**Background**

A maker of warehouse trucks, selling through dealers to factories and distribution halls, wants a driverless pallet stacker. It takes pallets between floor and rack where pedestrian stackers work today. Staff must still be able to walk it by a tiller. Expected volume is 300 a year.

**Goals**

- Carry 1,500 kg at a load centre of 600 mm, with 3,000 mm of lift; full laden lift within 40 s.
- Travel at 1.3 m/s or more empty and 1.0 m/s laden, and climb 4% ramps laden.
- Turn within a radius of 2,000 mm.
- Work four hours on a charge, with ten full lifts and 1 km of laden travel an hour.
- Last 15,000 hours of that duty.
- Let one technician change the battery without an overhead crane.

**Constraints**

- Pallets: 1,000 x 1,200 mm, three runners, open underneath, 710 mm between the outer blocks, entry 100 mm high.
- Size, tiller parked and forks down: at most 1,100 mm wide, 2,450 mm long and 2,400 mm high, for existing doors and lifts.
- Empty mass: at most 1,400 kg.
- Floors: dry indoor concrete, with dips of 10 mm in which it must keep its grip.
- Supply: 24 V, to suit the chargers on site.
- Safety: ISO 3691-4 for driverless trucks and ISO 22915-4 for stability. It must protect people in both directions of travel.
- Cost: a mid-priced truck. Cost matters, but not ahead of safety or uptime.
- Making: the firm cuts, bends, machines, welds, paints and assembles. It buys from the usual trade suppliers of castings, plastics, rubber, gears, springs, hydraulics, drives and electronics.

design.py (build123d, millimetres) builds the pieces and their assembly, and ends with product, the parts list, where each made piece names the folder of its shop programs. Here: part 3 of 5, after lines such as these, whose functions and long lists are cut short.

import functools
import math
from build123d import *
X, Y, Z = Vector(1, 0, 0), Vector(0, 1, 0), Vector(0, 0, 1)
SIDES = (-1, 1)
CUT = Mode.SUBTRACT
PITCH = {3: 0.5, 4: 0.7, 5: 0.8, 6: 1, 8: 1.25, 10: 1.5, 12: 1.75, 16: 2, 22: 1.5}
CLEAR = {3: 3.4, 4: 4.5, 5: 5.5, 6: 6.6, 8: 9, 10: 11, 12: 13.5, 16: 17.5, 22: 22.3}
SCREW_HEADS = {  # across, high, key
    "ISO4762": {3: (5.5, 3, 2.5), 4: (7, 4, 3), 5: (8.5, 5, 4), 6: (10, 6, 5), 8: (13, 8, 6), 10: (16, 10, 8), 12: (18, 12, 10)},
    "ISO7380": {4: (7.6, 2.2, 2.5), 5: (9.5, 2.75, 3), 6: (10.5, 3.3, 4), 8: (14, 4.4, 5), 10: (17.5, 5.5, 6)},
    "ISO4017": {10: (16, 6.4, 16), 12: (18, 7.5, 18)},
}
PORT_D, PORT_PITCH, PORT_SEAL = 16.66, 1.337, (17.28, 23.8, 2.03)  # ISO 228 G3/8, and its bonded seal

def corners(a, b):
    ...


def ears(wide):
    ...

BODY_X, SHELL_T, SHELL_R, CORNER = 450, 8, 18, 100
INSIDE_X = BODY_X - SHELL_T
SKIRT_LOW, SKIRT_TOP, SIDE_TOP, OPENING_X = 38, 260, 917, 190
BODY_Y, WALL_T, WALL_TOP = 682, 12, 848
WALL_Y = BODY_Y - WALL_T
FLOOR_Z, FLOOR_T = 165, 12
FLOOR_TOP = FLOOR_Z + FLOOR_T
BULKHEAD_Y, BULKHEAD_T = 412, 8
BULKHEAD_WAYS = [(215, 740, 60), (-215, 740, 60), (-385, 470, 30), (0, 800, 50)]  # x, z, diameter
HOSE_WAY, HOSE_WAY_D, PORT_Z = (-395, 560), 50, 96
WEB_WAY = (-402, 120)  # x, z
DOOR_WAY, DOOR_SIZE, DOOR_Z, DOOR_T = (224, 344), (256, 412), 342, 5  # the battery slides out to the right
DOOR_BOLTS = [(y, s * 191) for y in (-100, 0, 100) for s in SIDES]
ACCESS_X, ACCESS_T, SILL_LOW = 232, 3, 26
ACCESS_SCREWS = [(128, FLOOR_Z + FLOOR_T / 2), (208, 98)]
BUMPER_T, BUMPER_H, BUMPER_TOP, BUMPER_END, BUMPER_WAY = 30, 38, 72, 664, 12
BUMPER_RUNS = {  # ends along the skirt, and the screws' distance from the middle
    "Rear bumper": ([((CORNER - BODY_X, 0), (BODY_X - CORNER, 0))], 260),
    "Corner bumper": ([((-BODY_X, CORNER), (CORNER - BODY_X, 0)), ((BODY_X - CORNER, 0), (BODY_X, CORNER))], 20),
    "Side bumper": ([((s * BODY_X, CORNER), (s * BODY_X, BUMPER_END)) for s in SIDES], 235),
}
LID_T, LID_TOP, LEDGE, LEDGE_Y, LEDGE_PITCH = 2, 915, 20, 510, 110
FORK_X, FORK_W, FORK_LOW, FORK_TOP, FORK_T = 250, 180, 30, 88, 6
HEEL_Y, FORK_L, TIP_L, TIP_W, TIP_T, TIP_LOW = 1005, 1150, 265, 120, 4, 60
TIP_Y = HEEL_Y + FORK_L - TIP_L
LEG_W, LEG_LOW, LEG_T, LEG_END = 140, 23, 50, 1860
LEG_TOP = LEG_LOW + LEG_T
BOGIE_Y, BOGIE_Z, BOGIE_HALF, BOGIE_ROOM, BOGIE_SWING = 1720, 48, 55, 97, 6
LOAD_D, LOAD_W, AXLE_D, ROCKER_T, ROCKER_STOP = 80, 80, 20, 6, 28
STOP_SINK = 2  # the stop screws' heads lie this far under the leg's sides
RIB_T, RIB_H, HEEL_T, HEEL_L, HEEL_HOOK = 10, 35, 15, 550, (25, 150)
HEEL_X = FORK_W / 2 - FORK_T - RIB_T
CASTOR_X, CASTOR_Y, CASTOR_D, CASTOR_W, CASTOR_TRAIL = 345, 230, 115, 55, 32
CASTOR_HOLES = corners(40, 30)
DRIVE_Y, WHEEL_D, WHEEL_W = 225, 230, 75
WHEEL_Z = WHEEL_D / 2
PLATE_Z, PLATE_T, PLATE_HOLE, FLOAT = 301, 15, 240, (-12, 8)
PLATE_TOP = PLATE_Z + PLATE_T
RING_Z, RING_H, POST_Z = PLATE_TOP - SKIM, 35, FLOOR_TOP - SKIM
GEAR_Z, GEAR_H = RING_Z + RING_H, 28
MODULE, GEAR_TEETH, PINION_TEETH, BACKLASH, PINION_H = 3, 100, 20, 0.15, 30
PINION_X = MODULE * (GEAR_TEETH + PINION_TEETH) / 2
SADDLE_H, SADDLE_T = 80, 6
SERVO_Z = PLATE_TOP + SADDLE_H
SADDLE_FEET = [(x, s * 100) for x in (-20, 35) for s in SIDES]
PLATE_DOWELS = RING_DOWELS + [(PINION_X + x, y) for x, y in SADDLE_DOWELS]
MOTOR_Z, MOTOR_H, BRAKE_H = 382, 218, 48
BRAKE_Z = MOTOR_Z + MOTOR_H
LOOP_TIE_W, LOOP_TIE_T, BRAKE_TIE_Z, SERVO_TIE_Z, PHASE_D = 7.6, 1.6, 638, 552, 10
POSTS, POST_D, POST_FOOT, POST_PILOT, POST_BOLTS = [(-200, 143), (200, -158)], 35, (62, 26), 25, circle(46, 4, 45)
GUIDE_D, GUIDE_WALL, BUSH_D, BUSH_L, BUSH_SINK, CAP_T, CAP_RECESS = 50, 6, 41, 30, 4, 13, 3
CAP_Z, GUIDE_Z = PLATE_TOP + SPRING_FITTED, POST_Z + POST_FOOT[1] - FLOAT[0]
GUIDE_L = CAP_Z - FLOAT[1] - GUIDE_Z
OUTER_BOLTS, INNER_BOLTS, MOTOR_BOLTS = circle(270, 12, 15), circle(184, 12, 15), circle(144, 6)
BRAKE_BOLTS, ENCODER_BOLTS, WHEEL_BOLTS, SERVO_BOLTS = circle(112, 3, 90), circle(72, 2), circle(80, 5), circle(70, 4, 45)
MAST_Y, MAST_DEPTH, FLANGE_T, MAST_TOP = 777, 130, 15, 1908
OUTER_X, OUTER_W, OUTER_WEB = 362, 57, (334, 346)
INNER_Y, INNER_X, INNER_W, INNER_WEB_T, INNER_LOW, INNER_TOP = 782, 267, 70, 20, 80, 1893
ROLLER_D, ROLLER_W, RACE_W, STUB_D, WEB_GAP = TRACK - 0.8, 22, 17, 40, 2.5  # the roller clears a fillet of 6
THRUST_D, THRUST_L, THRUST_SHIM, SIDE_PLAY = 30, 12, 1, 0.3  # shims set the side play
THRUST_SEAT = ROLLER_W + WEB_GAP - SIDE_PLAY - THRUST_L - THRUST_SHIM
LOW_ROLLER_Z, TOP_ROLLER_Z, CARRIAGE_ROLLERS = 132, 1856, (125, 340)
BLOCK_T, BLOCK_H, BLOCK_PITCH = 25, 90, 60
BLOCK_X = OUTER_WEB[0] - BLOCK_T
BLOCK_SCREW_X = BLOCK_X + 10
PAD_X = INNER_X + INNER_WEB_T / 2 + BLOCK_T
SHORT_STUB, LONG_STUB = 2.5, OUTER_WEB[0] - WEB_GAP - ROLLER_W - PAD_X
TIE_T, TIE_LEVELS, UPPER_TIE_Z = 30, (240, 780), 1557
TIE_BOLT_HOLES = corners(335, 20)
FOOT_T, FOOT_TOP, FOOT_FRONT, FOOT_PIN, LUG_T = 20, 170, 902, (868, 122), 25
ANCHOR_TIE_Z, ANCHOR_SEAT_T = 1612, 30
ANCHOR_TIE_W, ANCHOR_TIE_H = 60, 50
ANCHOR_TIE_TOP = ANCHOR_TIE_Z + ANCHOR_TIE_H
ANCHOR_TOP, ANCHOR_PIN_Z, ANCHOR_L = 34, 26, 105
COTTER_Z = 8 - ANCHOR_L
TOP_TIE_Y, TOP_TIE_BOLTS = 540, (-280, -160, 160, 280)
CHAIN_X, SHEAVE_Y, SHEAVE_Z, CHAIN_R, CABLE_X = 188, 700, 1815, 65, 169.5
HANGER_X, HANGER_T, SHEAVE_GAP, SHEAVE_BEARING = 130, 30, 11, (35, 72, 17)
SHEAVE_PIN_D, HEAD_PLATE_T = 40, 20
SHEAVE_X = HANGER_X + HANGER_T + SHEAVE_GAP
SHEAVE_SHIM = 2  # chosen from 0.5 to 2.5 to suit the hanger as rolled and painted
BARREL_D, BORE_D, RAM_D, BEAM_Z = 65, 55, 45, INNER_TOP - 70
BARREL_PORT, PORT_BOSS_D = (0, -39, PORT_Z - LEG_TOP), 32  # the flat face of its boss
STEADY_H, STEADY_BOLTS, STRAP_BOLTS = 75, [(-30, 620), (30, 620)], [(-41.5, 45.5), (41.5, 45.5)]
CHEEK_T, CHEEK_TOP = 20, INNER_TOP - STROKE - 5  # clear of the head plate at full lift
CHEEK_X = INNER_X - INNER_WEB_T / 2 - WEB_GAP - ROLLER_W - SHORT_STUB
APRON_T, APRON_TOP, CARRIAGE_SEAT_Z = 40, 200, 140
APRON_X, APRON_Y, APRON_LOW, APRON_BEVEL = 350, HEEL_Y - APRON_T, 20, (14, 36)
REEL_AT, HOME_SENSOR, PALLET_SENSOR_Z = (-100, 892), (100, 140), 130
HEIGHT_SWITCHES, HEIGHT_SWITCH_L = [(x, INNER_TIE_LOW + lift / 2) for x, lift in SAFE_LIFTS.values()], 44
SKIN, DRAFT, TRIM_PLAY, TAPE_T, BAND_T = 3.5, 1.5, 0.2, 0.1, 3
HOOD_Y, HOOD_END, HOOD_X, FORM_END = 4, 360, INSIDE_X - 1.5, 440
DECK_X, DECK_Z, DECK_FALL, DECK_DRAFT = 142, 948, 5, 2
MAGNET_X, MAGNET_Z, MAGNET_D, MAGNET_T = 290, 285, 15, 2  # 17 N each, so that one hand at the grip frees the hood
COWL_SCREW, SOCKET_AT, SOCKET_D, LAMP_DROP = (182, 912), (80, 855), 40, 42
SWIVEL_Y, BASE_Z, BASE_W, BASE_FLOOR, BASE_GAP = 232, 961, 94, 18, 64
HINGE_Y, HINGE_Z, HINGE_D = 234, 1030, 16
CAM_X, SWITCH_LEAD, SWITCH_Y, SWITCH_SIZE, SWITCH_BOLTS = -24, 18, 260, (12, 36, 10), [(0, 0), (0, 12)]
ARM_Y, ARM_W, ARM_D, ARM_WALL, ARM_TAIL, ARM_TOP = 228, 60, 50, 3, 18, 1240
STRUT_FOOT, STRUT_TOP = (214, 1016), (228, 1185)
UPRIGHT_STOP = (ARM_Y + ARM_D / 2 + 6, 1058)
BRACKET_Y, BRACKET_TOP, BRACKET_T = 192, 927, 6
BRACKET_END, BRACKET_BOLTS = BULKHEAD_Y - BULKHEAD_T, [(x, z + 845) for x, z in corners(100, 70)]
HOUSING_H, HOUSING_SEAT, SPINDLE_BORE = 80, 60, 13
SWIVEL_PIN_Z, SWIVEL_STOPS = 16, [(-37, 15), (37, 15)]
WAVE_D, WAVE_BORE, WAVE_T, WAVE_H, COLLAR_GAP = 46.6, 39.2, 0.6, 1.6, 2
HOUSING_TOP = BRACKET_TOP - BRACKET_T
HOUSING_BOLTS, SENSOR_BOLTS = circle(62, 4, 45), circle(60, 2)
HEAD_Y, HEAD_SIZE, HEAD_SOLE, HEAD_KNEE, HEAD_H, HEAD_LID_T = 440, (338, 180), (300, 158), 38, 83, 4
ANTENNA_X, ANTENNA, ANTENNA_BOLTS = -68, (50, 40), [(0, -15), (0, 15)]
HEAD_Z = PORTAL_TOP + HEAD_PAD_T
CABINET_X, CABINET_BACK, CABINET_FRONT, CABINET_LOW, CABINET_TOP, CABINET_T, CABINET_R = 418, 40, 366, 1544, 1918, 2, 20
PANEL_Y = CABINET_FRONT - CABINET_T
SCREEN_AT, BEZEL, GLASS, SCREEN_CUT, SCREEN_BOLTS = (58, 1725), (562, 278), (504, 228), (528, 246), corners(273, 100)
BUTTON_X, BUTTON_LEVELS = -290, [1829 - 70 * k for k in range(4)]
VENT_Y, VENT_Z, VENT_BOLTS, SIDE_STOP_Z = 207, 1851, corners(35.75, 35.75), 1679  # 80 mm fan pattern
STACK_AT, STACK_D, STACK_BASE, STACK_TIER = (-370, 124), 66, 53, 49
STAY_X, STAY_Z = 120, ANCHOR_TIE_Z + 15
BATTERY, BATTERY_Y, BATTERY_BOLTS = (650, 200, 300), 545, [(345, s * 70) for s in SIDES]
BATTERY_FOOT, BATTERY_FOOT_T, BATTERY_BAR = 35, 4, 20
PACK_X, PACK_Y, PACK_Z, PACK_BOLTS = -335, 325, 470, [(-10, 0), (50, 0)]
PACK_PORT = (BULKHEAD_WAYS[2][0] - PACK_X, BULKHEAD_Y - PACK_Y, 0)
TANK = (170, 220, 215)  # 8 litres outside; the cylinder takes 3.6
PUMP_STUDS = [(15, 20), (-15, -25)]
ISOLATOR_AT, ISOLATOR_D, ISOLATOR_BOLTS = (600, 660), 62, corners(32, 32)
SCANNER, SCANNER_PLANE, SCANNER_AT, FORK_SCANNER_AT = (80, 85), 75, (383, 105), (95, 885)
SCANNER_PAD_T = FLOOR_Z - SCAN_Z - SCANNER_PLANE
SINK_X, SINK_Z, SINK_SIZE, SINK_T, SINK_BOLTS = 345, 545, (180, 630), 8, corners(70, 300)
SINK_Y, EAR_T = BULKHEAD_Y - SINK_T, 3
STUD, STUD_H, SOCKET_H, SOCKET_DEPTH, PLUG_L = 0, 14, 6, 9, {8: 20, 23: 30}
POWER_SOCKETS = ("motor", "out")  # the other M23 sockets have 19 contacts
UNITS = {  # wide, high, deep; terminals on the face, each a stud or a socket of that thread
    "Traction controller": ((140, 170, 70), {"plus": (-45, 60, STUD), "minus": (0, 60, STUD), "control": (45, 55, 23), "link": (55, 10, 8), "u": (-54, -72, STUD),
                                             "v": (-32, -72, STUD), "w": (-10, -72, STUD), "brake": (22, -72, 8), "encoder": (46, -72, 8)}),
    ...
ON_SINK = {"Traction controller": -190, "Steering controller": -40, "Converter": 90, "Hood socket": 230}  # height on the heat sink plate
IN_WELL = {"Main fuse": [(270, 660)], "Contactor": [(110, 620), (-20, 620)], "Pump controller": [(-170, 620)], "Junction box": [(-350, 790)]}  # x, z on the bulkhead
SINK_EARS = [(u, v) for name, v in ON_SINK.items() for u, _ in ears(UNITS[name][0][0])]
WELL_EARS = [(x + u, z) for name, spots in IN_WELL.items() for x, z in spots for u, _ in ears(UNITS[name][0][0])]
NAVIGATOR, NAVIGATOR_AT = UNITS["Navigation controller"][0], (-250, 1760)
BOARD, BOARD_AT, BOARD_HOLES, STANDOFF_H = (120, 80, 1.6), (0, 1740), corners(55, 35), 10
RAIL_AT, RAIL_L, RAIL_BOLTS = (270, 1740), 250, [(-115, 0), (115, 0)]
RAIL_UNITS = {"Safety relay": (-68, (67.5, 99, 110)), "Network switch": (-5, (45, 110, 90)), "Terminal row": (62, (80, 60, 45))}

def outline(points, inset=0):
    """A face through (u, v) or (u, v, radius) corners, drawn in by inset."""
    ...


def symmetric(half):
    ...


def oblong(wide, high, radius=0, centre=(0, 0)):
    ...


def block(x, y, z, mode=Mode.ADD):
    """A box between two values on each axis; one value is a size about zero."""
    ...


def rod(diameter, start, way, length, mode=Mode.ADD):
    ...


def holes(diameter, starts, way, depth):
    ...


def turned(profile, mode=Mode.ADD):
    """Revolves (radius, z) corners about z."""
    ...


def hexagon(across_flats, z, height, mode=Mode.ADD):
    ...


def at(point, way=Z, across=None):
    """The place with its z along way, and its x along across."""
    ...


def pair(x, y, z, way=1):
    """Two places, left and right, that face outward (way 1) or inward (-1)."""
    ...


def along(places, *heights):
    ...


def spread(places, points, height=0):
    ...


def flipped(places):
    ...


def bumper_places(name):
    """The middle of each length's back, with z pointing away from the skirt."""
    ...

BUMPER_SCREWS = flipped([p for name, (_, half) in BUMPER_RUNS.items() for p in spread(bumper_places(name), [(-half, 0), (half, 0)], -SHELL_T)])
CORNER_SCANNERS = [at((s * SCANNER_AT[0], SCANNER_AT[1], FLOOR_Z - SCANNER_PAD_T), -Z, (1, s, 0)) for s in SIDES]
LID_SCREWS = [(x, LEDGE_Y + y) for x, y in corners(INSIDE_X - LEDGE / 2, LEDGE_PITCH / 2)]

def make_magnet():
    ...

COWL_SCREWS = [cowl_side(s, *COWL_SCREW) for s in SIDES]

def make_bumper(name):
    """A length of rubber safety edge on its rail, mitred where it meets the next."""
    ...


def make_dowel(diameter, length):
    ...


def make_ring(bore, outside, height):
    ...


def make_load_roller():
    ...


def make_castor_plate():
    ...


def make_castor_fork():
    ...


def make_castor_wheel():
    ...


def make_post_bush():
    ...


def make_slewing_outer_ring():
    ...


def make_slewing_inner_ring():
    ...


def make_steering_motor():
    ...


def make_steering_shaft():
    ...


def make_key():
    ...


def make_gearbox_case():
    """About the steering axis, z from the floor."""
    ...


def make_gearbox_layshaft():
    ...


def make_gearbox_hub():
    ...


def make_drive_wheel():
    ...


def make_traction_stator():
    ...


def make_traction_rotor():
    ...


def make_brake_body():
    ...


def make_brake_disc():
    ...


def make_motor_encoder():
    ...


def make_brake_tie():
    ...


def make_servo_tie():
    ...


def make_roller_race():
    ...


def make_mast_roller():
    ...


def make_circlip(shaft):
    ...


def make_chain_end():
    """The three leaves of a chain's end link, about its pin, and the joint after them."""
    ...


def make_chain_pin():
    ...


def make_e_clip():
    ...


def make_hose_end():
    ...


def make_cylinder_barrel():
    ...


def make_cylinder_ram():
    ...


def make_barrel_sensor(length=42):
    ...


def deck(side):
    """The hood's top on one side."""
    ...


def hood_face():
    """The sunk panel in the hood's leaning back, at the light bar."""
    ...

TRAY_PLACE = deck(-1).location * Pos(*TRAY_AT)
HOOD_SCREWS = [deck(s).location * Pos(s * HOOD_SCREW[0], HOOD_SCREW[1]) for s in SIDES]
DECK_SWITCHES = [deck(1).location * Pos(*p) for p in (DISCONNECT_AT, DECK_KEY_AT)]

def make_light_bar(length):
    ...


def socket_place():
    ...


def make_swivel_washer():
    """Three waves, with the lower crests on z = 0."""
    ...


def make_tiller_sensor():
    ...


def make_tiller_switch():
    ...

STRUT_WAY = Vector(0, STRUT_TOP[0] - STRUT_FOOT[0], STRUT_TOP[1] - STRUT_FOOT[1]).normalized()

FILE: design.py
def make_operator(profile, barrel=22):
    """A panel device: its front as (radius, z) corners, on a threaded barrel."""
    with BuildPart() as device:
        turned([(0, -14), (barrel / 2, -14), (barrel / 2, 0), *profile, (0, profile[-1][1])])
    return device.part


def make_selector():
    with BuildPart() as switch:
        add(make_operator([(17, 0), (17, 12, 2)]))
        extrude(Pos(0, 0, 12) * oblong(10, 32, 3), 16)
    return switch.part


def make_key_switch():
    with BuildPart() as switch:
        add(make_operator([(16, 0), (16, 10, 2), (10, 10), (10, 16)]))
        rod(24, (-2.5, 0, 27), X, 5)
    return switch.part


def make_contact_block():
    with BuildPart() as contacts:
        rod(30, (0, 0, 0), Z, 8)
        extrude(Pos(0, 0, 8) * oblong(30, 38, 2), 36)
        holes(22, [(0, 0)], Z, 15)
    return contacts.part


def make_stack_tier():
    with BuildPart() as tier:
        rod(STACK_D, (0, 0, 0), Z, STACK_TIER)
        chamfer(tier.edges().filter_by(GeomType.CIRCLE), 1)
        holes(4.1, [(0, 0)], Z, STACK_TIER)
    return tier.part


def make_stack_base():
    with BuildPart() as base:
        add(make_operator([(STACK_D / 2 - 2, 0), (STACK_D / 2 - 2, STACK_BASE)]))
        holes(4, [(0, 0, STACK_BASE)], -Z, 16)
    return base.part


def make_vent_unit(blades):
    """An 80 mm frame round a fan's rotor or, with no blades, a loudspeaker."""
    with BuildPart() as unit:
        extrude(oblong(80, 80, 4), 25)
        if blades:
            turned([(17, 0), (38, 0), (38, 25), (17, 25)], CUT)
            with Locations((0, 0, 12.5)), PolarLocations(27, blades):
                Box(24, 18, 1.5, rotation=(40, 0, 0))
        else:
            turned([(0, 0), (36, 0), (12, 14), (0, 10)], CUT)
        holes(4, VENT_BOLTS, Z, 12)
    return unit.part


def make_unit(size, terminals=()):
    """A cased unit on a base with two ears, with its booted studs and keyed sockets."""
    wide, high, deep = size
    with BuildPart() as unit:
        extrude(oblong(wide + 34, high, 4), EAR_T)
        extrude(oblong(wide, high, 4), deep)
        chamfer(unit.faces().sort_by(Axis.Z)[-1].edges(), 2)
        holes(CLEAR[5], ears(wide), Z, EAR_T)
        for u, v, kind in terminals:
            if kind == STUD:
                rod(18, (u, v, deep), Z, STUD_H)
            else:
                rod(kind + 5, (u, v, deep), Z, SOCKET_H)
                holes(kind, [(u, v, deep + SOCKET_H)], -Z, SOCKET_DEPTH)
    return unit.part


def make_plug(thread):
    r, length = thread / 2, PLUG_L[thread]
    with BuildPart() as plug:
        turned([(0, 1 - SOCKET_DEPTH), (r, 1 - SOCKET_DEPTH), (r, 0), (r + 1, 0), (r + 1, length - 8), (r / 2 + 1.5, length), (0, length)])
    return plug.part


def make_isolator():
    with BuildPart() as switch:
        extrude(oblong(80, 80, 8), 4)
        holes(CLEAR[5], ISOLATOR_BOLTS, Z, 4)
        rod(ISOLATOR_D, (0, 0, 0), -Z, 55)
        for s in SIDES:
            rod(20, (0, s * 15, -55), -Z, STUD_H)
        rod(44, (0, 0, 4), Z, 10)
        extrude(Pos(0, 0, 14) * oblong(14, 64, 6), 22)  # handle
    return switch.part


def make_scanner():
    """It scans in a plane 10 short of its tip."""
    wide, high = SCANNER
    with BuildPart() as scanner:
        extrude(oblong(wide + 34, 24, 4), EAR_T)
        extrude(oblong(wide, wide, 12), high - 28)
        turned([(0, high - 28), (28, high - 28), (33, high - 3), (33, high, 1), (0, high)])
        holes(CLEAR[5], ears(wide), Z, EAR_T)
    return scanner.part


def make_scanner_pad():
    """Sets the scanner's plane in the middle of the slit."""
    wide = SCANNER[0]
    with BuildPart() as pad:
        extrude(outline(symmetric([(wide / 2 - 10, -32, 8), (wide / 2 + 22, -12, 8), (wide / 2 + 22, 12, 8), (wide / 2 - 10, 32, 8)])), SCANNER_PAD_T)
        holes(CLEAR[5], ears(wide), Z, SCANNER_PAD_T)
    return pad.part


def make_grommet(hole, wall):
    r = hole / 2
    with BuildPart() as grommet:
        turned([(r - 1, -1.5), (r + 2, -1.5), (r + 2, 0), (r, 0), (r, wall), (r + 2, wall), (r + 2, wall + 1.5), (r - 1, wall + 1.5)])
    return grommet.part


def make_rail():
    """IEC 60715 top-hat rail, 35 x 7.5."""
    with BuildPart() as rail:
        extrude(Plane.YZ * outline(symmetric([(13.5, 0), (13.5, 6.5), (17.5, 6.5), (17.5, 7.5), (12.5, 7.5), (12.5, 1)])), RAIL_L / 2, both=True)
        holes(CLEAR[5], RAIL_BOLTS, Z, 1)
    return rail.part


def make_rail_unit(wide, high, deep):
    with BuildPart() as unit:
        extrude(Plane.YZ * outline(symmetric([(17.5, 7.5), (17.5, 6.5), (15.5, 6.5), (15.5, 4), (high / 2, 4), (high / 2, 0.7 * deep), (high / 3, 0.7 * deep), (high / 3, deep)])), wide / 2, both=True)
    return unit.part


def make_signal_board():
    with BuildPart() as board:
        extrude(oblong(*BOARD[:2]), BOARD[2])
        holes(3.2, BOARD_HOLES, Z, BOARD[2])
    return board.part


def make_heat_sink_plate():
    with BuildPart() as plate:
        extrude(oblong(*SINK_SIZE, 6), SINK_T)
        holes(CLEAR[8], SINK_BOLTS, Z, SINK_T)
        holes(5, SINK_EARS, Z, SINK_T)
    return plate.part


def make_battery():
    wide, deep, high = BATTERY
    with BuildPart() as battery:
        extrude(oblong(wide, deep, 6), high)
        extrude(oblong(wide + 2 * BATTERY_FOOT, deep - 20, 6), BATTERY_FOOT_T)
        holes(CLEAR[8], BATTERY_BOLTS, Z, BATTERY_FOOT_T)
        block((170, 260), (20, 80), (high, high + 25))  # socket
        extrude(Pos(wide / 2, 0, high / 2) * (oblong(80, 110, 12) - oblong(60, 94, 6)), 12)  # handle
        for s in SIDES:  # lifting eyes
            extrude(Plane.YZ.offset(s * 300) * (oblong(90, 70, 15, (0, high)) - oblong(60, 44, 8, (0, high))), 3, both=True)
    return battery.part


def make_power_pack():
    """About the middle of its valve block: tank below, motor above."""
    back = BULKHEAD_Y - PACK_Y
    with BuildPart() as pack:
        block(140, (-70, back), 70)
        turned([(0, -45), (60, -45), (60, 35), (64, 35), (64, 235, 8), (0, 235)])
        extrude(Pos(-3, back - 7 - TANK[1] / 2, -45) * oblong(*TANK[:2], 15), -TANK[2])
        rod(32, (45, -122, -45), Z, 22)  # filler and breather
        for u, v in PUMP_STUDS:
            rod(18, (u, v, 235), Z, STUD_H)
        rod(36, (-30, -70, 0), -Y, 60)  # lowering valve
        rod(22, (35, -70, 0), -Y, 35)  # relief valve
        holes(10, [(u, back, v) for u, v in PACK_BOLTS], -Y, 22)
        holes(PORT_D, [PACK_PORT], -Y, 16)
    return pack.part


# ---------------------------------------------------------------- fasteners

@functools.cache
def make_screw(standard, thread, length):
    r, edge = thread / 2, min(0.6, thread / 8)
    with BuildPart() as screw:
        if standard == "ISO4026":
            turned([(0, -length), (r - edge, -length), (r, edge - length), (r, 0), (0, 0)])
            hexagon(r, 0, -r, CUT)
        elif standard == "ISO10642":
            turned([(0, -length), (r - edge, -length), (r, edge - length), (r, -0.62 * thread), (1.12 * thread, 0), (0, 0)])
            hexagon(2 * thread // 3, 0, -0.36 * thread, CUT)
        elif standard == "ISO4017":
            _, high, key = SCREW_HEADS[standard][thread]
            turned([(0, -length), (r - edge, -length), (r, edge - length), (r, 0), (0, 0)])
            hexagon(key, 0, high)
        else:
            across, high, key = SCREW_HEADS[standard][thread]
            crown = [(across / 2, high * 0.9), (across * 0.45, high)] if standard == "ISO4762" else [(across / 2, high * 0.2), (across * 0.38, high * 0.7), (key * 0.62, high)]
            turned([(0, -length), (r - edge, -length), (r, edge - length), (r, 0), (across / 2, 0), *crown, (0, high)])
            hexagon(key, high, -0.55 * high, CUT)
    return screw.part


def make_nut(thread, across_flats, height):
    with BuildPart() as nut:
        hexagon(across_flats, 0, height)
        holes(thread, [(0, 0)], Z, height)
    return nut.part


def make_lock_nut():
    with BuildPart() as nut:
        add(make_nut(8, 13, 6.8))
        turned([(4, 6.8), (6.1, 6.8), (5.2, 9.2), (4, 9.2)])
    return nut.part


if __name__ == "__main__":
    PLACES, PIECES = {}, {}
    WHITE, BLACK, GREY, ZINC = "#e9e9eb paint", "#2b2b2d paint", "#3c3c3f paint", "zinc steel"
    S235, S355, DC01, C45, CRMO, ALU = "mild steel S235", "structural steel S355", "steel DC01", "steel C45", "alloy steel 42CrMo4", "aluminium 5052-H32"
    DARK = "#29292b plastic"
    PLUGS = {"Lead plug": 8, "Harness plug": 23, "Signal plug": 23}

    def made(name, material, finish, places, **more):
        folder = name.lower().replace(" ", "_")
        PIECES[name], PLACES[name] = {"folder": folder, "material": material, "finish": finish, **more}, places
        shape = globals()["make_" + folder]()
        return [place * shape for place in places]

    def bought(name, shape, sold_as, places, finish=None, grams=None, material="steel", threads=None, **more):
        details = {"finish": finish, "grams": grams, "material": grams and material, "threads": threads, **more}
        PIECES[name], PLACES[name] = {"bought": sold_as, **{k: v for k, v in details.items() if v}}, places
        return [place * shape for place in places]

    def screws(name, standard, thread, length, places, finish=None):
        return bought(name, make_screw(standard, thread, length), f"{standard} M{thread}x{length}", places, finish)

    def thread(d, starts, way, depth, male=False, pitch=None):
        return [{"male": male, "d": d, "pitch": pitch or PITCH[d], "from": list(Vector(p)), "to": list(Vector(p) + way * depth)} for p in starts]

    def dowels(name, d, length, places):
        return bought(name, make_dowel(d, length), f"hardened dowel pin {d} m6 x {length}, steel, ISO 8734", places, "ground steel", round(0.00617 * d * d * length))

    def raised(points, z):
        return [(x, y, z) for x, y in points]

    def bumper(name, grams):
        runs, half = BUMPER_RUNS[name]
        sold_as = f"safety edge {BUMPER_H} x {BUMPER_T} on an aluminium rail, two channels, cut to {math.dist(*runs[0]):.0f} mm"
        return bought(name, make_bumper(name), sold_as, bumper_places(name), "#262628 plastic", grams, "aluminium with an EPDM profile", thread(6, [(-half, 0), (half, 0)], Z, 12))

    def grommet(name, hole, wall, places):
        return bought(name, make_grommet(hole, wall), f"open grommet for a {hole} mm hole in a {wall} mm wall", places, "black rubber", round(hole * (wall + 9) / 250), "rubber EPDM")

    def unit(name, sold_as, finish, grams, material="aluminium"):
        size, terminals = UNITS[name]
        tapped = [t for u, v, kind in terminals.values() if kind != STUD for t in thread(kind, [(u, v, size[2] + SOCKET_H)], -Z, SOCKET_DEPTH, pitch=1)]
        return bought(name, make_unit(size, terminals.values()), sold_as, unit_places[name], finish, grams, material, tapped)

    def plug_for(terminal, kind):
        return {8: "Lead plug", 23: "Harness plug" if terminal in POWER_SOCKETS else "Signal plug"}.get(kind)

    def sockets(plug):
        return [(name, p * Pos(u, v, size[2] + SOCKET_H)) for name, (size, terminals) in UNITS.items() for p in unit_places[name]
                for terminal, (u, v, kind) in terminals.items() if plug_for(terminal, kind) == plug]

    def plugs(name, sold_as, grams):
        d = PLUGS[name]
        return bought(name, make_plug(d), sold_as, [p for _, p in sockets(name)], "black plastic", grams, "PA6", thread(d, [(0, 0, 0)], -Z, SOCKET_DEPTH - 1, True, 1))

    def rail_unit(name, sold_as, finish, grams):
        x, size = RAIL_UNITS[name]
        return bought(name, make_rail_unit(*size), sold_as, [rail * Pos(x, 0)], finish, grams, "PA6")

    def panel_device(name, shape, sold_as, places, finish, grams):
        return bought(name, shape, sold_as, places, finish, grams, "PA6", thread(22, [(0, 0, -0.5)], -Z, 13.5, True))

    def plates(x, y=0, z=0):
        return [at((s * x, y, z), X) for s in SIDES]

    def both(x, y, z):
        return [Pos(s * x, y, z) for s in SIDES]

    # Places that several pieces share
    datum = [Location()]
    drive = [Pos(0, DRIVE_Y, 0)]
    wheel = [at((0, DRIVE_Y, WHEEL_Z), X)]
    posts = spread(drive, POSTS)
    servo = [Pos(PINION_X, DRIVE_Y, SERVO_Z)]
    pinion_turn = Rot(0, 0, 180 / PINION_TEETH)
    pinion = [Pos(PINION_X, DRIVE_Y, GEAR_Z + 1) * pinion_turn]
    castors = both(CASTOR_X, CASTOR_Y, FLOOR_Z)
    bogies = plates(FORK_X, BOGIE_Y, BOGIE_Z)
    load_axles = spread(bogies, [(s * BOGIE_HALF, LOAD_D / 2 - BOGIE_Z) for s in SIDES])
    load_bearings = along(load_axles, -LOAD_W / 2, LOAD_W / 2 - 14)
    flanges = [s * (MAST_DEPTH - FLANGE_T) / 2 for s in SIDES]
    short_stubs = [at((s * CHEEK_X, INNER_Y, z), X * s) for s in SIDES for z in CARRIAGE_ROLLERS]
    long_stubs = pair(BLOCK_X, INNER_Y, TOP_ROLLER_Z, -1) + pair(PAD_X, MAST_Y, LOW_ROLLER_Z)
    rollers = along(short_stubs, SHORT_STUB) + along(long_stubs, LONG_STUB)
    sheaves = pair(SHEAVE_X, SHEAVE_Y, SHEAVE_Z)
    sheave_bearings = along(sheaves, 0, SHEAVE_BEARING[2])
    anchor_seats = both(CHAIN_X, SHEAVE_Y - CHAIN_R, ANCHOR_TIE_Z) + both(CHAIN_X, SHEAVE_Y + CHAIN_R, CARRIAGE_SEAT_Z)
    anchors = along(anchor_seats, ANCHOR_TIE_H + 25)
    chain_pins = [p * at((0, 0, ANCHOR_PIN_Z), X) for p in anchors]
    cylinder = [Pos(0, INNER_Y, LEG_TOP)]
    steady_top = [Pos(0, INNER_Y, ANCHOR_TIE_TOP + STEADY_H)]
    noses = [at((s * FORK_X, TIP_Y + TIP_L - 8, (FORK_TOP - TIP_T + TIP_LOW) / 2), Y) for s in SIDES]
    housing = [Pos(0, SWIVEL_Y, HOUSING_TOP)]
    tiller_bearings = along(housing, -HOUSING_SEAT, -12)
    head_top = [Pos(0, ARM_Y, ARM_TOP)]
    strut = [at((0, *STRUT_FOOT), STRUT_WAY)]
    sensor_head = [Pos(0, HEAD_Y, HEAD_Z)]
    stack = [Pos(*STACK_AT, CABINET_TOP)]
    screen = [at((SCREEN_AT[0], CABINET_BACK, SCREEN_AT[1]), -Y)]
    buttons = [at((BUTTON_X, CABINET_BACK, z), -Y) for z in BUTTON_LEVELS] + [at((-CABINET_X, VENT_Y, SIDE_STOP_Z), -X)]
    vents = pair(CABINET_X - CABINET_T, VENT_Y, VENT_Z, -1)
    navigator, board, rail = (at((x, PANEL_Y, z), -Y) for x, z in (NAVIGATOR_AT, BOARD_AT, RAIL_AT))
    sink = at((SINK_X, SINK_Y, SINK_Z), -Y)
    well = Plane((0, BULKHEAD_Y + BULKHEAD_T, 0), x_dir=X, z_dir=Y).location
    unit_places = {"Navigation controller": [navigator], **{name: [sink * Pos(0, v)] for name, v in ON_SINK.items()},
                   **{name: [well * Pos(x, -z) for x, z in spots] for name, spots in IN_WELL.items()}}
    door, isolator = [at((BODY_X, BATTERY_Y, DOOR_Z), X)], [at((BODY_X, *ISOLATOR_AT), X)]
    scanners = CORNER_SCANNERS + [Pos(*FORK_SCANNER_AT, LEG_TOP)]
    tiller_switch = [Pos(CAM_X, SWITCH_Y, BASE_Z + BASE_FLOOR)]
    reel = [Pos(*REEL_AT, LEG_TOP)]
    battery = [Pos(0, BATTERY_Y, FLOOR_TOP)]
    ports = [Pos(PACK_X, PACK_Y, PACK_Z) * at(PACK_PORT, Y), cylinder[0] * at(BARREL_PORT, -Y)]
    antenna = flipped(spread(sensor_head, [(ANTENNA_X, 0)], HEAD_H))
    charge_lamp = [socket_place() * Pos(-LAMP_DROP, 0)]

    CASTOR = "heavy swivel castor, top plate 105 x 85 with holes at 80 x 60, 115 x 55 polyurethane, 450 kg"
    SLEWING = "sealed crossed roller slewing bearing 160 x 295 x 35, through holes and two dowel holes, static 173 kN"
    GEARBOX = "vertical wheel drive gearbox 24:1, helical and spiral bevel, 400 N m, 1000 kg"
    TRACTION = "traction motor 24 V 1.5 kW 3000 rpm, 4.8 N m, peak 12.5"
    BRAKE = "spring-applied brake 16 N m, 24 V 30 W, bore 20, with encoder holes"
    SERVO = "servo motor 24 V 165 W with planetary gearbox 60:1 and absolute encoder"
    ROLLER = f"mast roller bearing 40 x {ROLLER_D:g} x 22, sealed, static 74 kN"
    CYLINDER = "single-acting hydraulic cylinder 55/45 x 1500 with burst valve, a spot-faced G3/8 port boss and a sintered breather on the rod side, 200 bar"
    SHEAVE_BALLS = "ball bearing 6207-2RS 35 x 72 x 17"
    STRUT = "gas spring 8/18 with eyes and clevis, stroke 42, 650 N"  # the level tiller needs 480 to rise
    TILLER_HEAD = "CAN tiller head 24 V with thumb wings and reversing button"
    ANGLE_SENSOR = "absolute hollow-shaft encoder 24 V, CANopen, bore 20"
    STACK = "stack light 24 V 6 W, three LED tiers on a tie rod, 66 mm, M22 stud"
    SCREEN = "panel touch screen 21.5 inch, 24 V 25 W"
    sensor_thread = thread(12, [(0, 0, 0)], -Z, 42, True, 1)

    assembly = Compound(children=[
        *made("Left shell", S235, WHITE, datum),  # Left shell
        *made("Right shell", S235, WHITE, datum),  # Right shell
        *made("Floor", S235, WHITE, [Pos(0, 0, FLOOR_Z)]),  # Floor
        *made("Bulkhead", S235, WHITE, [at((0, BULKHEAD_Y + BULKHEAD_T, 0), -Y)]),  # Bulkhead
        *grommet("Bulkhead grommet", 60, BULKHEAD_T, [at((x, BULKHEAD_Y, z), Y) for x, z, _ in BULKHEAD_WAYS[:2]]),  # Bulkhead grommet
        *made("Front wall", S355, WHITE, [at((0, BODY_Y, 0), -Y)]),  # Front wall
        *made("Cross web", S235, WHITE, [at((0, BULKHEAD_Y + FLOOR_T, 0), -Y)]),  # Cross web
        *grommet("Web grommet", 30, FLOOR_T, [at((WEB_WAY[0], BULKHEAD_Y, WEB_WAY[1]), Y)]),  # Web grommet
        *made("Sill", S235, WHITE, [at((0, 0, 0), -Y)]),  # Sill
        *made("Skirt rib", S235, WHITE, [Pos(0, 0, SKIRT_LOW)]),  # Skirt rib
        *made("Leg", S355, WHITE, [at((s * FORK_X, 0, BOGIE_Z), Z * s, X * s) for s in SIDES]),  # Leg
        *made("Cross member", S355, WHITE, cylinder),  # Cross member
        *made("Mast lug", S355, BLACK, plates(OUTER_WEB[1] - 1 - LUG_T / 2, *FOOT_PIN)),  # Mast lug
        *made("Deck band", S235, WHITE, [deck(s).location * Pos(s * (BODY_X - DECK_X) / 2, 0) for s in SIDES]),  # Deck band
        *made("Lid ledge", S235, WHITE, both(INSIDE_X - LEDGE / 2, LEDGE_Y, LID_TOP - LID_T)),  # Lid ledge
        *made("Bracket plate", S235, WHITE, [at((0, BULKHEAD_Y, 0), -Y)]),  # Bracket plate
        *screws("Bracket screw", "ISO4762", 8, 16, spread([at((0, BRACKET_END, 0), -Y)], BRACKET_BOLTS)),  # Bracket screw
        *grommet("Cowl grommet", BULKHEAD_WAYS[-1][2], 2 * BULKHEAD_T, [at((x, BRACKET_END, z), Y) for x, z, _ in BULKHEAD_WAYS[-1:]]),  # Cowl grommet
        *grommet("Floor grommet", HOSE_WAY_D, FLOOR_T, [Pos(*HOSE_WAY, FLOOR_Z)]),  # Floor grommet
        *made("Hood bracket", S235, WHITE, along(HOOD_SCREWS, -SKIN)),  # Hood bracket
        *made("Hood stop", S235, WHITE, both(MAGNET_X, HOOD_Y + SKIN + MAGNET_T, FLOOR_TOP)),  # Hood stop
        *made("Battery bar", S235, WHITE, [Pos(-BATTERY[0] / 2 - BATTERY_BAR, 0, FLOOR_TOP + BATTERY_FOOT_T + 1)]),  # Battery bar
        *made("Tiller bracket", S235, WHITE, along(housing, BRACKET_T)),  # Tiller bracket
        *made("Cowl bar", S235, WHITE, [Pos(0, *COWL_SCREW)]),  # Cowl bar
        *made("Battery lid", DC01, GREY, datum),  # Battery lid
        *screws("Lid screw", "ISO7380", 6, 10, spread(datum, LID_SCREWS, LID_TOP), "blackened steel"),  # Lid screw
        *made("Battery door", S235, WHITE, door),  # Battery door
        *screws("Door screw", "ISO7380", 8, 12, spread(door, DOOR_BOLTS, DOOR_T)),  # Door screw
        *made("Access panel", S235, WHITE, [at((0, 0, 0), -Y)]),  # Access panel
        *screws("Panel screw", "ISO7380", 6, 12, spread([at((0, -ACCESS_T, 0), -Y)], symmetric(ACCESS_SCREWS))),  # Panel screw
        *bumper("Rear bumper", 730),  # Rear bumper
        *bumper("Corner bumper", 160),  # Corner bumper
        *bumper("Side bumper", 580),  # Side bumper
        *screws("Bumper screw", "ISO7380", 6, 16, BUMPER_SCREWS),  # Bumper screw

        *made("Rocker", S355, ZINC, along(bogies, *(s * (LOAD_W / 2 + 1 + ROCKER_T / 2) for s in SIDES))),  # Rocker
        *made("Load axle", C45, "blackened steel", load_axles),  # Load axle
        *made("Bogie pin", CRMO, "blackened steel", bogies),  # Bogie pin
        *bought("Load roller", make_load_roller(), "polyurethane load roller 80 x 80 on a steel core, 700 kg", load_axles, "#1c1c1c plastic", 1150, "polyurethane on steel"),  # Load roller
        *bought("Load bearing inner", make_ring(20, 28.6, 14), "BEARING 6204", load_bearings),  # Load bearing inner
        *bought("Load bearing outer", make_ring(28.7, 47, 14), "BEARING 6204", load_bearings),  # Load bearing outer
        *bought("Load shim", make_ring(20.1, 28, 1), "shim ring DIN 988 20 x 28 x 1", along(load_axles, -LOAD_W / 2 - 1, LOAD_W / 2), "steel", 2.4),  # Load shim
        *screws("Rocker stop", "ISO10642", 10, 25, [p for s in SIDES for p in pair(FORK_X - s * (LEG_W / 2 - STOP_SINK), BOGIE_Y + ROCKER_STOP, BOGIE_Z, -s)]),  # Rocker stop
        *screws("Bogie set screw", "ISO4026", 8, 12, both(FORK_X - (LEG_W + BOGIE_ROOM) / 4, BOGIE_Y, BOGIE_Z + (AXLE_D - 0.05) / 2 + 12)),  # Bogie set screw
        *bought("Castor plate", make_castor_plate(), CASTOR, castors, ZINC, 900),  # Castor plate
        *bought("Castor fork", make_castor_fork(), CASTOR, castors, ZINC, 1300),  # Castor fork
        *bought("Castor wheel", make_castor_wheel(), CASTOR, plates(CASTOR_X, CASTOR_Y + CASTOR_TRAIL, CASTOR_D / 2), "#1c1c1c plastic", 1700, "polyurethane on steel"),  # Castor wheel
        *screws("Castor screw", "ISO4762", 8, 30, spread(castors, CASTOR_HOLES, FLOOR_T)),  # Castor screw
        *bought("Castor nut", make_lock_nut(), "ISO7040 M8", flipped(spread(castors, CASTOR_HOLES, -8))),  # Castor nut

        *made("Drive post", CRMO, "blackened steel", along(posts, POST_Z)),  # Drive post
        *screws("Post screw", "ISO4762", 8, 25, flipped(spread(posts, POST_BOLTS, FLOOR_Z))),  # Post screw
        *made("Drive plate", S355, BLACK, along(drive, PLATE_Z)),  # Drive plate
        *made("Guide tube", S355, BLACK, along(posts, GUIDE_Z)),  # Guide tube
        *bought("Post bush", make_post_bush(), "oil-filled sintered bronze bush ISO 2795 35 x 41 x 30", along(posts, GUIDE_Z + BUSH_SINK, GUIDE_Z + GUIDE_L - BUSH_SINK - BUSH_L), "bronze", 72, "bronze"),  # Post bush
        *made("Drive spring", "spring steel", "blue paint", along(posts, PLATE_TOP)),  # Drive spring
        *made("Spring cap", C45, ZINC, along(posts, CAP_Z)),  # Spring cap
        *screws("Cap screw", "ISO4017", 12, 70, along(posts, CAP_Z + CAP_T)),  # Cap screw
        *dowels("Steering dowel", 8, 24, spread(drive, PLATE_DOWELS, PLATE_Z)),  # Steering dowel
        *bought("Slewing outer ring", make_slewing_outer_ring(), SLEWING, along(drive, RING_Z), "ground steel", 6546),  # Slewing outer ring
        *bought("Slewing inner ring", make_slewing_inner_ring(), SLEWING, along(drive, RING_Z), "ground steel", 4854),  # Slewing inner ring
        *screws("Slewing screw", "ISO4762", 10, 35, spread(drive, OUTER_BOLTS, GEAR_Z - 11)),  # Slewing screw
        *made("Ring gear", CRMO, "blackened steel", along(drive, GEAR_Z)),  # Ring gear
        *screws("Ring gear screw", "ISO4762", 10, 80, spread(drive, INNER_BOLTS, GEAR_Z + GEAR_H)),  # Ring gear screw
        *made("Steering saddle", S235, BLACK, along(servo, -SADDLE_H)),  # Steering saddle
        *screws("Saddle screw", "ISO4762", 8, 20, spread(servo, SADDLE_FEET, SADDLE_T - SADDLE_H)),  # Saddle screw
        *bought("Steering motor", make_steering_motor(), SERVO, servo, "black paint", 3900, threads=thread(6, SERVO_BOLTS, Z, 14)),  # Steering motor
        *bought("Steering shaft", make_steering_shaft(), SERVO, [servo[0] * pinion_turn], "steel", 500, threads=thread(6, [(0, 0, GEAR_Z + 1 - SERVO_Z)], Z, 18)),  # Steering shaft
        *screws("Servo screw", "ISO4762", 6, 16, flipped(spread(servo, SERVO_BOLTS, -SADDLE_T))),  # Servo screw
        *made("Pinion", CRMO, "blackened steel", pinion),  # Pinion
        *bought("Key", make_key(), "parallel key DIN 6885 A 6 x 6 x 20", [pinion[0] * Pos(6.5, 0, PINION_H / 2), drive[0] * Pos(6.5, 0, BRAKE_Z + 11)], "steel", 5),  # Key
        *bought("Pinion washer", make_ring(6.6, 26, 3), "shaft end washer 6.6 x 26 x 3", along(pinion, -3), ZINC, 12),  # Pinion washer
        *screws("Pinion screw", "ISO4762", 6, 16, flipped(along(pinion, -3))),  # Pinion screw
        *bought("Gearbox case", make_gearbox_case(), GEARBOX, drive, "grey paint", 21000, "cast iron", thread(10, raised(INNER_BOLTS, RING_Z), -Z, 21) + thread(6, raised(MOTOR_BOLTS, MOTOR_Z), -Z, 16)),  # Gearbox case
        *bought("Gearbox layshaft", make_gearbox_layshaft(), GEARBOX, drive, "steel", 2800),  # Gearbox layshaft
        *bought("Gearbox hub", make_gearbox_hub(), GEARBOX, drive, "steel", 4500, threads=thread(10, [(20, u, WHEEL_Z + v) for u, v in WHEEL_BOLTS], X, 24)),  # Gearbox hub
        *bought("Gearbox pinion", make_ring(19.96, 34, 22), GEARBOX, along(drive, 258), "steel", 100),  # Gearbox pinion
        *bought("Drive wheel", make_drive_wheel(), "polyurethane drive wheel 230 x 75 on an iron centre, 1000 kg", wheel, "#1c1c1c plastic", 7500, "polyurethane on cast iron"),  # Drive wheel
        *screws("Wheel screw", "ISO4762", 10, 35, flipped(spread(wheel, WHEEL_BOLTS, 5))),  # Wheel screw
        *bought("Traction stator", make_traction_stator(), TRACTION, along(drive, MOTOR_Z), "black paint", 12500, threads=thread(6, raised(BRAKE_BOLTS, MOTOR_H), -Z, 16)),  # Traction stator
        *bought("Traction rotor", make_traction_rotor(), TRACTION, along(drive, MOTOR_Z), "steel", 5800),  # Traction rotor
        *screws("Motor screw", "ISO4762", 6, 35, spread(drive, MOTOR_BOLTS, MOTOR_Z + 25)),  # Motor screw
        *bought("Brake body", make_brake_body(), BRAKE, along(drive, BRAKE_Z), ZINC, 2344, threads=thread(4, raised(ENCODER_BOLTS, BRAKE_H), -Z, 10)),  # Brake body
        *bought("Brake disc", make_brake_disc(), BRAKE, along(drive, BRAKE_Z), "blackened steel", 255),  # Brake disc
        *screws("Brake screw", "ISO4762", 6, 60, spread(drive, BRAKE_BOLTS, BRAKE_Z + BRAKE_H)),  # Brake screw
        *bought("Motor encoder", make_motor_encoder(), "magnetic shaft-end encoder 1024 lines, 5 V", along(drive, BRAKE_Z + BRAKE_H), "black plastic", 120, "aluminium"),  # Motor encoder
        *screws("Encoder screw", "ISO4762", 4, 10, spread(drive, ENCODER_BOLTS, BRAKE_Z + BRAKE_H + 3)),  # Encoder screw
        *bought("Brake tie", make_brake_tie(), "cable tie 7.6 x 530, heat-stabilised nylon, 540 N", along(drive, BRAKE_TIE_Z), "black plastic", 7, "PA66", flexible=True),  # Brake tie
        *bought("Servo tie", make_servo_tie(), "cable tie 7.6 x 370, heat-stabilised nylon, 540 N", [Pos(PINION_X, DRIVE_Y, SERVO_TIE_Z)], "black plastic", 5, "PA66", flexible=True),  # Servo tie

        *made("Outer flange", "wear steel 450 HB", BLACK, [at((0, MAST_Y + y, 0), Y * -s, X * s) for s in SIDES for y in flanges]),  # Outer flange
        *made("Outer web", S355, BLACK, both(sum(OUTER_WEB) / 2, MAST_Y, LEG_TOP)),  # Outer web
        *made("Mast tie", S355, BLACK, [Pos(0, BODY_Y, z) for z in TIE_LEVELS]),  # Mast tie
        *made("Upper tie", S355, BLACK, [Pos(0, BODY_Y, UPPER_TIE_Z)]),  # Upper tie
        *made("Mast foot", S355, BLACK, plates(OUTER_WEB[1] + FOOT_T / 2, *FOOT_PIN)),  # Mast foot
        *made("Top cheek", S355, BLACK, plates(OUTER_X + 5)),  # Top cheek
        *made("Anchor tie", S355, BLACK, [Pos(0, SHEAVE_Y - CHAIN_R, ANCHOR_TIE_Z)]),  # Anchor tie
        *made("Top tie", S355, BLACK, [Pos(0, TOP_TIE_Y, CABINET_TOP)]),  # Top tie
        *made("Cabinet stay", S235, BLACK, both(STAY_X, CABINET_FRONT, STAY_Z)),  # Cabinet stay
        *made("Cylinder steady", S235, BLACK, [Pos(0, INNER_Y, ANCHOR_TIE_TOP)]),  # Cylinder steady
        *screws("Steady screw", "ISO4762", 8, 20, spread(datum, STEADY_BOLTS, ANCHOR_TIE_TOP + 6)),  # Steady screw
        *made("Steady strap", S235, BLACK, steady_top),  # Steady strap
        *screws("Strap screw", "ISO4762", 6, 12, spread(steady_top, STRAP_BOLTS, 6)),  # Strap screw
        *made("Foot pin", C45, "blackened steel", pair(OUTER_WEB[1] + FOOT_T, *FOOT_PIN)),  # Foot pin
        *screws("Foot screw", "ISO4017", 10, 50, both(OUTER_WEB[1] + FOOT_T / 2, FOOT_PIN[0], FOOT_PIN[1] + 12.4 + 50)),  # Foot screw
        *screws("Mast bolt", "ISO4762", 12, 40, spread([at((0, WALL_Y, z), -Y) for z in TIE_LEVELS], TIE_BOLT_HOLES)),  # Mast bolt
        *made("Roller block", S355, BLACK, pair(BLOCK_X, MAST_Y, TOP_ROLLER_Z, -1)),  # Roller block
        *screws("Block screw", "ISO4762", 10, 30, spread([at((0, MAST_Y + s * MAST_DEPTH / 2, TOP_ROLLER_Z), Y * s) for s in SIDES], corners(BLOCK_SCREW_X, BLOCK_PITCH / 2)), "blackened steel"),  # Block screw
        *made("Short stub", S355, BLACK, short_stubs),  # Short stub
        *made("Long stub", S355, BLACK, long_stubs),  # Long stub
        *bought("Roller race", make_roller_race(), ROLLER, rollers, "ground steel", 190),  # Roller race
        *bought("Mast roller", make_mast_roller(), ROLLER, rollers, "ground steel", 810),  # Mast roller
        *bought("Roller circlip", make_circlip(STUB_D), "shaft circlip DIN 471 40 x 1.75, groove 37.5 x 1.85", along(rollers, RACE_W), "blackened steel", 6, "spring steel", flexible=True),  # Roller circlip
        *bought("Thrust shim", make_ring(22, THRUST_D - 0.2, THRUST_SHIM), "shim ring DIN 988 22 x 30 x 1", along(rollers, THRUST_SEAT), "steel", 2.5),  # Thrust shim
        *made("Thrust pad", "acetal (POM)", "black plastic", along(rollers, THRUST_SEAT + THRUST_SHIM + THRUST_L / 2)),  # Thrust pad
        *bought("Cylinder barrel", make_cylinder_barrel(), CYLINDER, cylinder, BLACK, 14500, threads=thread(12, [(0, 0, -9)], Z, 23) + thread(PORT_D, [BARREL_PORT], Y, 18, pitch=PORT_PITCH)),  # Cylinder barrel
        *bought("Cylinder ram", make_cylinder_ram(), CYLINDER, cylinder, "chrome", 21500),  # Cylinder ram
        *screws("Cylinder screw", "ISO10642", 12, 55, flipped(along(cylinder, -LEG_T))),  # Cylinder screw
        *screws("Ram set screw", "ISO4026", 8, 16, [at((0, INNER_Y + 14.9 + 16, BEAM_Z + 14), Y)]),  # Ram set screw

        *made("Inner flange", "wear steel 450 HB", BLACK, [Pos(s * INNER_X, INNER_Y + y, INNER_LOW) for s in SIDES for y in flanges]),  # Inner flange
        *made("Inner web", S355, BLACK, both(INNER_X, INNER_Y, INNER_LOW)),  # Inner web
        *made("Inner tie", S355, BLACK, [Pos(0, INNER_Y - MAST_DEPTH / 2)]),  # Inner tie
        *made("Roller pad", S355, BLACK, pair(PAD_X, INNER_Y, LOW_ROLLER_Z)),  # Roller pad
        *made("Head plate", S355, BLACK, [Pos(0, INNER_Y, INNER_TOP)]),  # Head plate
        *made("Head beam", S355, BLACK, [Pos(0, INNER_Y, BEAM_Z)]),  # Head beam
        *made("Sheave hanger", S355, BLACK, plates(HANGER_X + HANGER_T / 2, SHEAVE_Y, SHEAVE_Z)),  # Sheave hanger
        *made("Sheave pin", CRMO, "blackened steel", pair(HANGER_X, SHEAVE_Y, SHEAVE_Z)),  # Sheave pin
        *made("Sheave spacer", C45, "blackened steel", along(sheaves, SHEAVE_SHIM - SHEAVE_GAP)),  # Sheave spacer
        *bought("Sheave shim", make_ring(SHEAVE_PIN_D + 0.1, 50, SHEAVE_SHIM), "shim ring DIN 988 40 x 50 x 2", along(sheaves, -SHEAVE_GAP), "steel", 11),  # Sheave shim
        *made("Sheave", CRMO, "blackened steel", sheaves),  # Sheave
        *bought("Sheave bearing inner", make_ring(SHEAVE_BEARING[0], 48, SHEAVE_BEARING[2]), SHEAVE_BALLS, sheave_bearings, "ground steel", 100),  # Sheave bearing inner
        *bought("Sheave bearing outer", make_ring(48.1, *SHEAVE_BEARING[1:]), SHEAVE_BALLS, sheave_bearings, "ground steel", 190),  # Sheave bearing outer
        *bought("Sheave circlip", make_circlip(SHEAVE_BEARING[0]), "shaft circlip DIN 471 35 x 1.5, groove 33 x 1.6", along(sheaves, 2 * SHEAVE_BEARING[2]), "blackened steel", 4, "spring steel", flexible=True),  # Sheave circlip
        *made("Chain anchor", CRMO, "blackened steel", anchors),  # Chain anchor
        *bought("Anchor nut", make_nut(16, 24, 14.8), "ISO4032 M16", along(anchor_seats[:2], ANCHOR_TIE_H) + along(anchor_seats[2:], ANCHOR_SEAT_T) + flipped(anchor_seats), "blackened steel"),  # Anchor nut
        *bought("Chain end", make_chain_end(), "end link of leaf chain BL534, 49 kN", along(anchors, ANCHOR_PIN_Z), "blackened steel", 45),  # Chain end
        *bought("Anchor pin", make_chain_pin(), "hardened connecting pin of leaf chain BL534", chain_pins, "ground steel", 8),  # Anchor pin
        *bought("Anchor clip", make_e_clip(), "DIN6799 5", along(chain_pins, 15.7), flexible=True),  # Anchor clip
        *bought("Anchor cotter", make_ring(2.4, 4.04, 24), "slotted spring pin 4 x 24, ISO 8752", [p * at((-12, 0, COTTER_Z), X) for p in anchors], "blackened steel", 1.5, "spring steel"),  # Anchor cotter

        *made("Carriage cheek", S355, BLACK, plates(CHEEK_X - CHEEK_T / 2)),  # Carriage cheek
        *made("Apron", S355, BLACK, [at((0, HEEL_Y, 0), -Y)]),  # Apron
        *made("Carriage bar", S355, BLACK, [Pos(0, APRON_Y, CHEEK_TOP)]),  # Carriage bar
        *made("Carriage shelf", S355, BLACK, [Pos(0, APRON_Y, APRON_TOP - 10)]),  # Carriage shelf
        *made("Anchor seat", S355, BLACK, anchor_seats[2:]),  # Anchor seat
        *made("Backrest", S235, BLACK, [Pos(0, HEEL_Y - APRON_T / 2, APRON_TOP)]),  # Backrest
        *made("Fork", S355, BLACK, both(FORK_X, HEEL_Y, FORK_TOP)),  # Fork
        *made("Fork tip", S355, BLACK, both(FORK_X, TIP_Y, FORK_TOP)),  # Fork tip
        *made("Fork nose", S355, BLACK, noses),  # Fork nose
        *made("Fork rib", S355, BLACK, spread(both(FORK_X, HEEL_Y, FORK_LOW + 2), [(s * (HEEL_X + RIB_T / 2), 0) for s in SIDES])),  # Fork rib
        *made("Heel plate", S355, BLACK, along(plates(FORK_X), *(s * (HEEL_X - HEEL_T / 2) for s in SIDES))),  # Heel plate
        *bought("Photo sensor", make_barrel_sensor(), "diffuse infrared sensor M12 x 1, 24 V", noses, "black plastic", 25, "brass", sensor_thread),  # Photo sensor
        *bought("Pallet sensor", make_barrel_sensor(36), "short diffuse infrared sensor M12 x 1, 24 V", [at((0, APRON_Y, PALLET_SENSOR_Z), -Y)], "black plastic", 22, "brass", thread(12, [(0, 0, 0)], -Z, 36, True, 1)),  # Pallet sensor
        *bought("Home sensor", make_barrel_sensor(), "proximity sensor M12 x 1, 8 mm range, 24 V", [at((HOME_SENSOR[0], WALL_Y, HOME_SENSOR[1]), -Y)], "nickel", 25, "brass", sensor_thread),  # Home sensor
        *bought("Height switch", make_barrel_sensor(HEIGHT_SWITCH_L), "flush inductive safety sensor M12 x 1, 24 V, two OSSD outputs, PL d, 4 mm range", [at((x, WALL_Y, z), -Y) for x, z in HEIGHT_SWITCHES], "nickel", 30, "brass", thread(12, [(0, 0, 0)], -Z, HEIGHT_SWITCH_L, True, 1)),  # Height switch
        *bought("Height encoder", make_unit((60, 60, 70)), "draw-wire encoder 3.5 m, CANopen, 24 V", reel, "black anodised aluminium", 600, "aluminium"),  # Height encoder
        *screws("Reel screw", "ISO4762", 5, 10, spread(reel, ears(60), EAR_T)),  # Reel screw
        *bought("Safety scanner", make_scanner(), "safety laser scanner 24 V 4 W, 270 degrees, four switched sets of 3 m protective fields, two OSSD outputs", scanners, "black plastic", 600, "aluminium"),  # Safety scanner
        *made("Scanner pad", ALU, "aluminium", along(CORNER_SCANNERS, -SCANNER_PAD_T)),  # Scanner pad
        *screws("Pad screw", "ISO4762", 5, 20, spread(CORNER_SCANNERS, ears(SCANNER[0]), EAR_T)),  # Pad screw
        *screws("Scanner screw", "ISO4762", 5, 10, spread(scanners[2:], ears(SCANNER[0]), EAR_T)),  # Scanner screw

        *bought("Power pack", make_power_pack(), "hydraulic power pack 24 V 3 kW, gear pump 2.5 cm3, 7 l tank (5.5 usable), check, 185 bar relief and proportional lowering valves", [Pos(PACK_X, PACK_Y, PACK_Z)], "grey paint", 24000, threads=thread(10, [(u, BULKHEAD_Y - PACK_Y, v) for u, v in PACK_BOLTS], -Y, 22) + thread(PORT_D, [PACK_PORT], -Y, 16, pitch=PORT_PITCH)),  # Power pack
        *bought("Port seal", make_ring(*PORT_SEAL), "bonded seal G 3/8, 17.28 x 23.8 x 2.03, nitrile, 400 bar", ports, ZINC, 2.4),  # Port seal
        *bought("Hose end", make_hose_end(), "swaged swivel hose end DN6, G3/8 male with a flat shoulder", along(ports, PORT_SEAL[2]), ZINC, 110, threads=thread(PORT_D, [(0, 0, 0)], -Z, 12, True, PORT_PITCH)),  # Hose end
        *screws("Pack screw", "ISO4762", 10, 25, spread([at((PACK_X, BULKHEAD_Y + BULKHEAD_T, PACK_Z), Y)], PACK_BOLTS)),  # Pack screw
        *made("Heat sink plate", ALU, "aluminium", along([sink], -SINK_T)),  # Heat sink plate
        *screws("Sink screw", "ISO4762", 8, 16, spread([sink], SINK_BOLTS)),  # Sink screw
        *unit("Traction controller", "traction inverter 24 V 200 A with precharge, safe torque off, safe brake output and encoder output, CANopen", "black anodised aluminium", 1700),  # Traction controller
        *unit("Steering controller", "steering servo drive 24 V 30 A with its own fuse and safe torque off, CANopen", "black anodised aluminium", 700),  # Steering controller
        *unit("Converter", "isolated DC converter 24 V to 24 V 200 W with remote on and off", "aluminium", 650),  # Converter
        *unit("Hood socket", "passive distributor with five keyed M8 sockets", "grey plastic", 120, "PA6"),  # Hood socket
        *screws("Unit screw", "ISO4762", 5, 10, spread([sink], SINK_EARS, EAR_T)),  # Unit screw
        *unit("Pump controller", "pump motor controller 24 V 250 A with precharge, safe torque off and a proportional valve output, CANopen", "black anodised aluminium", 1100),  # Pump controller
        *unit("Contactor", "DC contactor 24 V 250 A with mirror contact", "black plastic", 480),  # Contactor
        *unit("Main fuse", "fuse block with a 500 A bar and 250 A, 200 A, 100 A and 20 A fuses", "red plastic", 390),  # Main fuse
        *unit("Junction box", "junction box with a CANopen input module, eighteen keyed M8 and three 19-pole M23 sockets, 24 V", "grey plastic", 850, "PA6"),  # Junction box
        *screws("Junction screw", "ISO4762", 5, 10, [well * Pos(x, -z, EAR_T) for x, z in WELL_EARS]),  # Junction screw
        *plugs("Lead plug", "keyed M8 plug with knurled ring, 3 to 8 poles, moulded on its lead", 5),  # Lead plug
        *plugs("Harness plug", "keyed M23 hybrid plug with knurled ring, 4 contacts of 28 A and 4 for signals", 45),  # Harness plug
        *plugs("Signal plug", "keyed M23 plug with knurled ring, 19 poles: 16 for signals and 3 of 10 A", 45),  # Signal plug
        *bought("Isolator", make_isolator(), "battery isolator switch 48 V 500 A, flange mounted, lockable", isolator, "#c8161c plastic", 520, "PA6"),  # Isolator
        *screws("Isolator screw", "ISO7380", 5, 12, spread(isolator, ISOLATOR_BOLTS, 4)),  # Isolator screw

        *bought("Battery", make_battery(), "lithium iron phosphate battery 24 V 200 Ah in a steel case, with BMS protection, thermistors, CAN and a 400 A plug", battery, "#30507a paint", 90000),  # Battery
        *screws("Battery screw", "ISO4762", 8, 16, spread(battery, BATTERY_BOLTS, BATTERY_FOOT_T)),  # Battery screw

        *made("Hood", "ABS", DARK, datum),  # Hood
        *bought("Hood washer", make_ring(6.4, 20, 1.5), "mudguard washer 6.4 x 20 x 1.5", HOOD_SCREWS, ZINC, 3.3),  # Hood washer
        *screws("Hood screw", "ISO7380", 6, 12, along(HOOD_SCREWS, 1.5)),  # Hood screw
        *bought("Hood magnet", make_magnet(), f"MAGNET {MAGNET_D}x{MAGNET_T}", [at((s * MAGNET_X, HOOD_Y + SKIN, MAGNET_Z), Y) for s in SIDES]),  # Hood magnet
        *made("Deck tray", "ABS", "#1b1b1c plastic", [TRAY_PLACE]),  # Deck tray
        *made("Hood trim", "acrylic", "#0a78dc plastic", [at((0, HOOD_Y - 1, 0), Y * -s, X * s) for s in SIDES]),  # Hood trim
        *bought("Hood light", make_light_bar(282), "self-adhesive LED light bar 282 mm, blue, 24 V 3 W", [hood_face().offset(TAPE_T).location], "#58c8ff plastic", 25, "PC"),  # Hood light
        *panel_device("Deck stop", make_operator([(16, 0), (16, 8), (10, 8), (10, 18), (29, 18, 3), (29, 42, 9)]), "emergency stop button 22 mm, 58 mm head, 2 NC", DECK_SWITCHES[:1], "#c8161c plastic", 45),  # Deck stop
        *panel_device("Deck key", make_key_switch(), "key switch 22 mm, on and off", DECK_SWITCHES[1:], "black plastic", 50),  # Deck key
        *made("Cowl", "ABS", "#ededee plastic", datum),  # Cowl
        *screws("Cowl screw", "ISO7380", 5, 12, [side.location for side in COWL_SCREWS]),  # Cowl screw
        *bought("Charging socket", make_operator([(24, 0), (24, 2, 1), (19, 2), (19, -8)], SOCKET_D), "round charging socket 24 V 80 A with pilot contacts, M40", [socket_place()], "#0c0c0c plastic", 70, "PA6", thread(SOCKET_D, [(0, 0, -SKIN)], -Z, 10, True, 1.5)),  # Charging socket
        *bought("Socket nut", make_nut(SOCKET_D, 46, 6), "panel nut M40 x 1.5", flipped(along([socket_place()], -SKIN)), "nickel", 28, "brass", thread(SOCKET_D, [(0, 0, 0)], Z, 6, pitch=1.5)),  # Socket nut
        *bought("Charge lamp", make_operator([(5, 0), (5, 2, 1)], 8), "panel indicator lamp 24 V 0.5 W, M8 x 0.75", charge_lamp, "#d8d8d8 plastic", 4, "PC", thread(8, [(0, 0, 0)], -Z, 14, True, 0.75)),  # Charge lamp
        *bought("Lamp nut", make_nut(8, 13, 4), "ISO4035 M8x0.75", flipped(along(charge_lamp, -SKIN))),  # Lamp nut

        *made("Tiller housing", "aluminium 6061-T6", "aluminium", housing),  # Tiller housing
        *screws("Housing screw", "ISO7380", 6, 16, spread(housing, HOUSING_BOLTS, BRACKET_T)),  # Housing screw
        *bought("Tiller bearing inner", make_ring(25, 32, 12), "BEARING 6005", tiller_bearings),  # Tiller bearing inner
        *bought("Tiller bearing outer", make_ring(32.1, 47, 12), "BEARING 6005", tiller_bearings),  # Tiller bearing outer
        *made("Bearing spacer", "aluminium 6061-T6", "aluminium", along(housing, 12 - HOUSING_SEAT)),  # Bearing spacer
        *made("Tiller spindle", CRMO, "blackened steel", flipped(housing)),  # Tiller spindle
        *bought("Swivel washer", make_swivel_washer(), "wave spring washer for bearing 6204, 46.6 x 39.2 x 0.6, 90 N", along(housing, BRACKET_T, BRACKET_T + WAVE_T), "bright steel", 2.3, "spring steel", flexible=True),  # Swivel washer
        *bought("Circlip", make_circlip(25), "shaft circlip DIN 471 25 x 1.2, groove 23.9 x 1.3", flipped(tiller_bearings[:1]), "blackened steel", 1.8, "spring steel", flexible=True),  # Circlip
        *dowels("Swivel pin", 12, 24, [at((0, SWIVEL_Y - 12, HOUSING_TOP + SWIVEL_PIN_Z), -Y)]),  # Swivel pin
        *made("Swivel stop", S355, WHITE, spread(housing, SWIVEL_STOPS, BRACKET_T)),  # Swivel stop
        *bought("Tiller sensor", make_tiller_sensor(), ANGLE_SENSOR, flipped(along(housing, -HOUSING_H)), "black plastic", 60, "PA6"),  # Tiller sensor
        *bought("Sensor ring", make_ring(20, 30, 10), ANGLE_SENSOR, along(housing, -HOUSING_H - 12), "steel", 25),  # Sensor ring
        *screws("Sensor screw", "ISO4762", 4, 10, flipped(spread(housing, SENSOR_BOLTS, -HOUSING_H - 3))),  # Sensor screw
        *made("Tiller base", "aluminium A356", BLACK, [Pos(0, SWIVEL_Y, BASE_Z)]),  # Tiller base
        *screws("Base screw", "ISO7380", 8, 30, both(16, SWIVEL_Y, BASE_Z + BASE_FLOOR), "blackened steel"),  # Base screw
        *dowels("Upright stop", 12, 90, [at((-45, *UPRIGHT_STOP), X)]),  # Upright stop
        *made("Hinge pin", C45, ZINC, [at((0, HINGE_Y, HINGE_Z), X)]),  # Hinge pin
        *made("Hinge cap", DC01, BLACK, pair(BASE_W / 2, HINGE_Y, HINGE_Z)),  # Hinge cap
        *screws("Hinge screw", "ISO7380", 6, 12, pair(BASE_W / 2 + 1.5, HINGE_Y, HINGE_Z), "blackened steel"),  # Hinge screw
        *made("Tiller arm", S235, BLACK, [Pos(0, ARM_Y, HINGE_Z)]),  # Tiller arm
        *made("Tiller cam", S235, BLACK, [at((CAM_X, HINGE_Y, HINGE_Z), X)]),  # Tiller cam
        *bought("Tiller switch", make_tiller_switch(), "flat inductive safety sensor 24 V, two channels, 5 mm range", tiller_switch, "black plastic", 15, "PBT"),  # Tiller switch
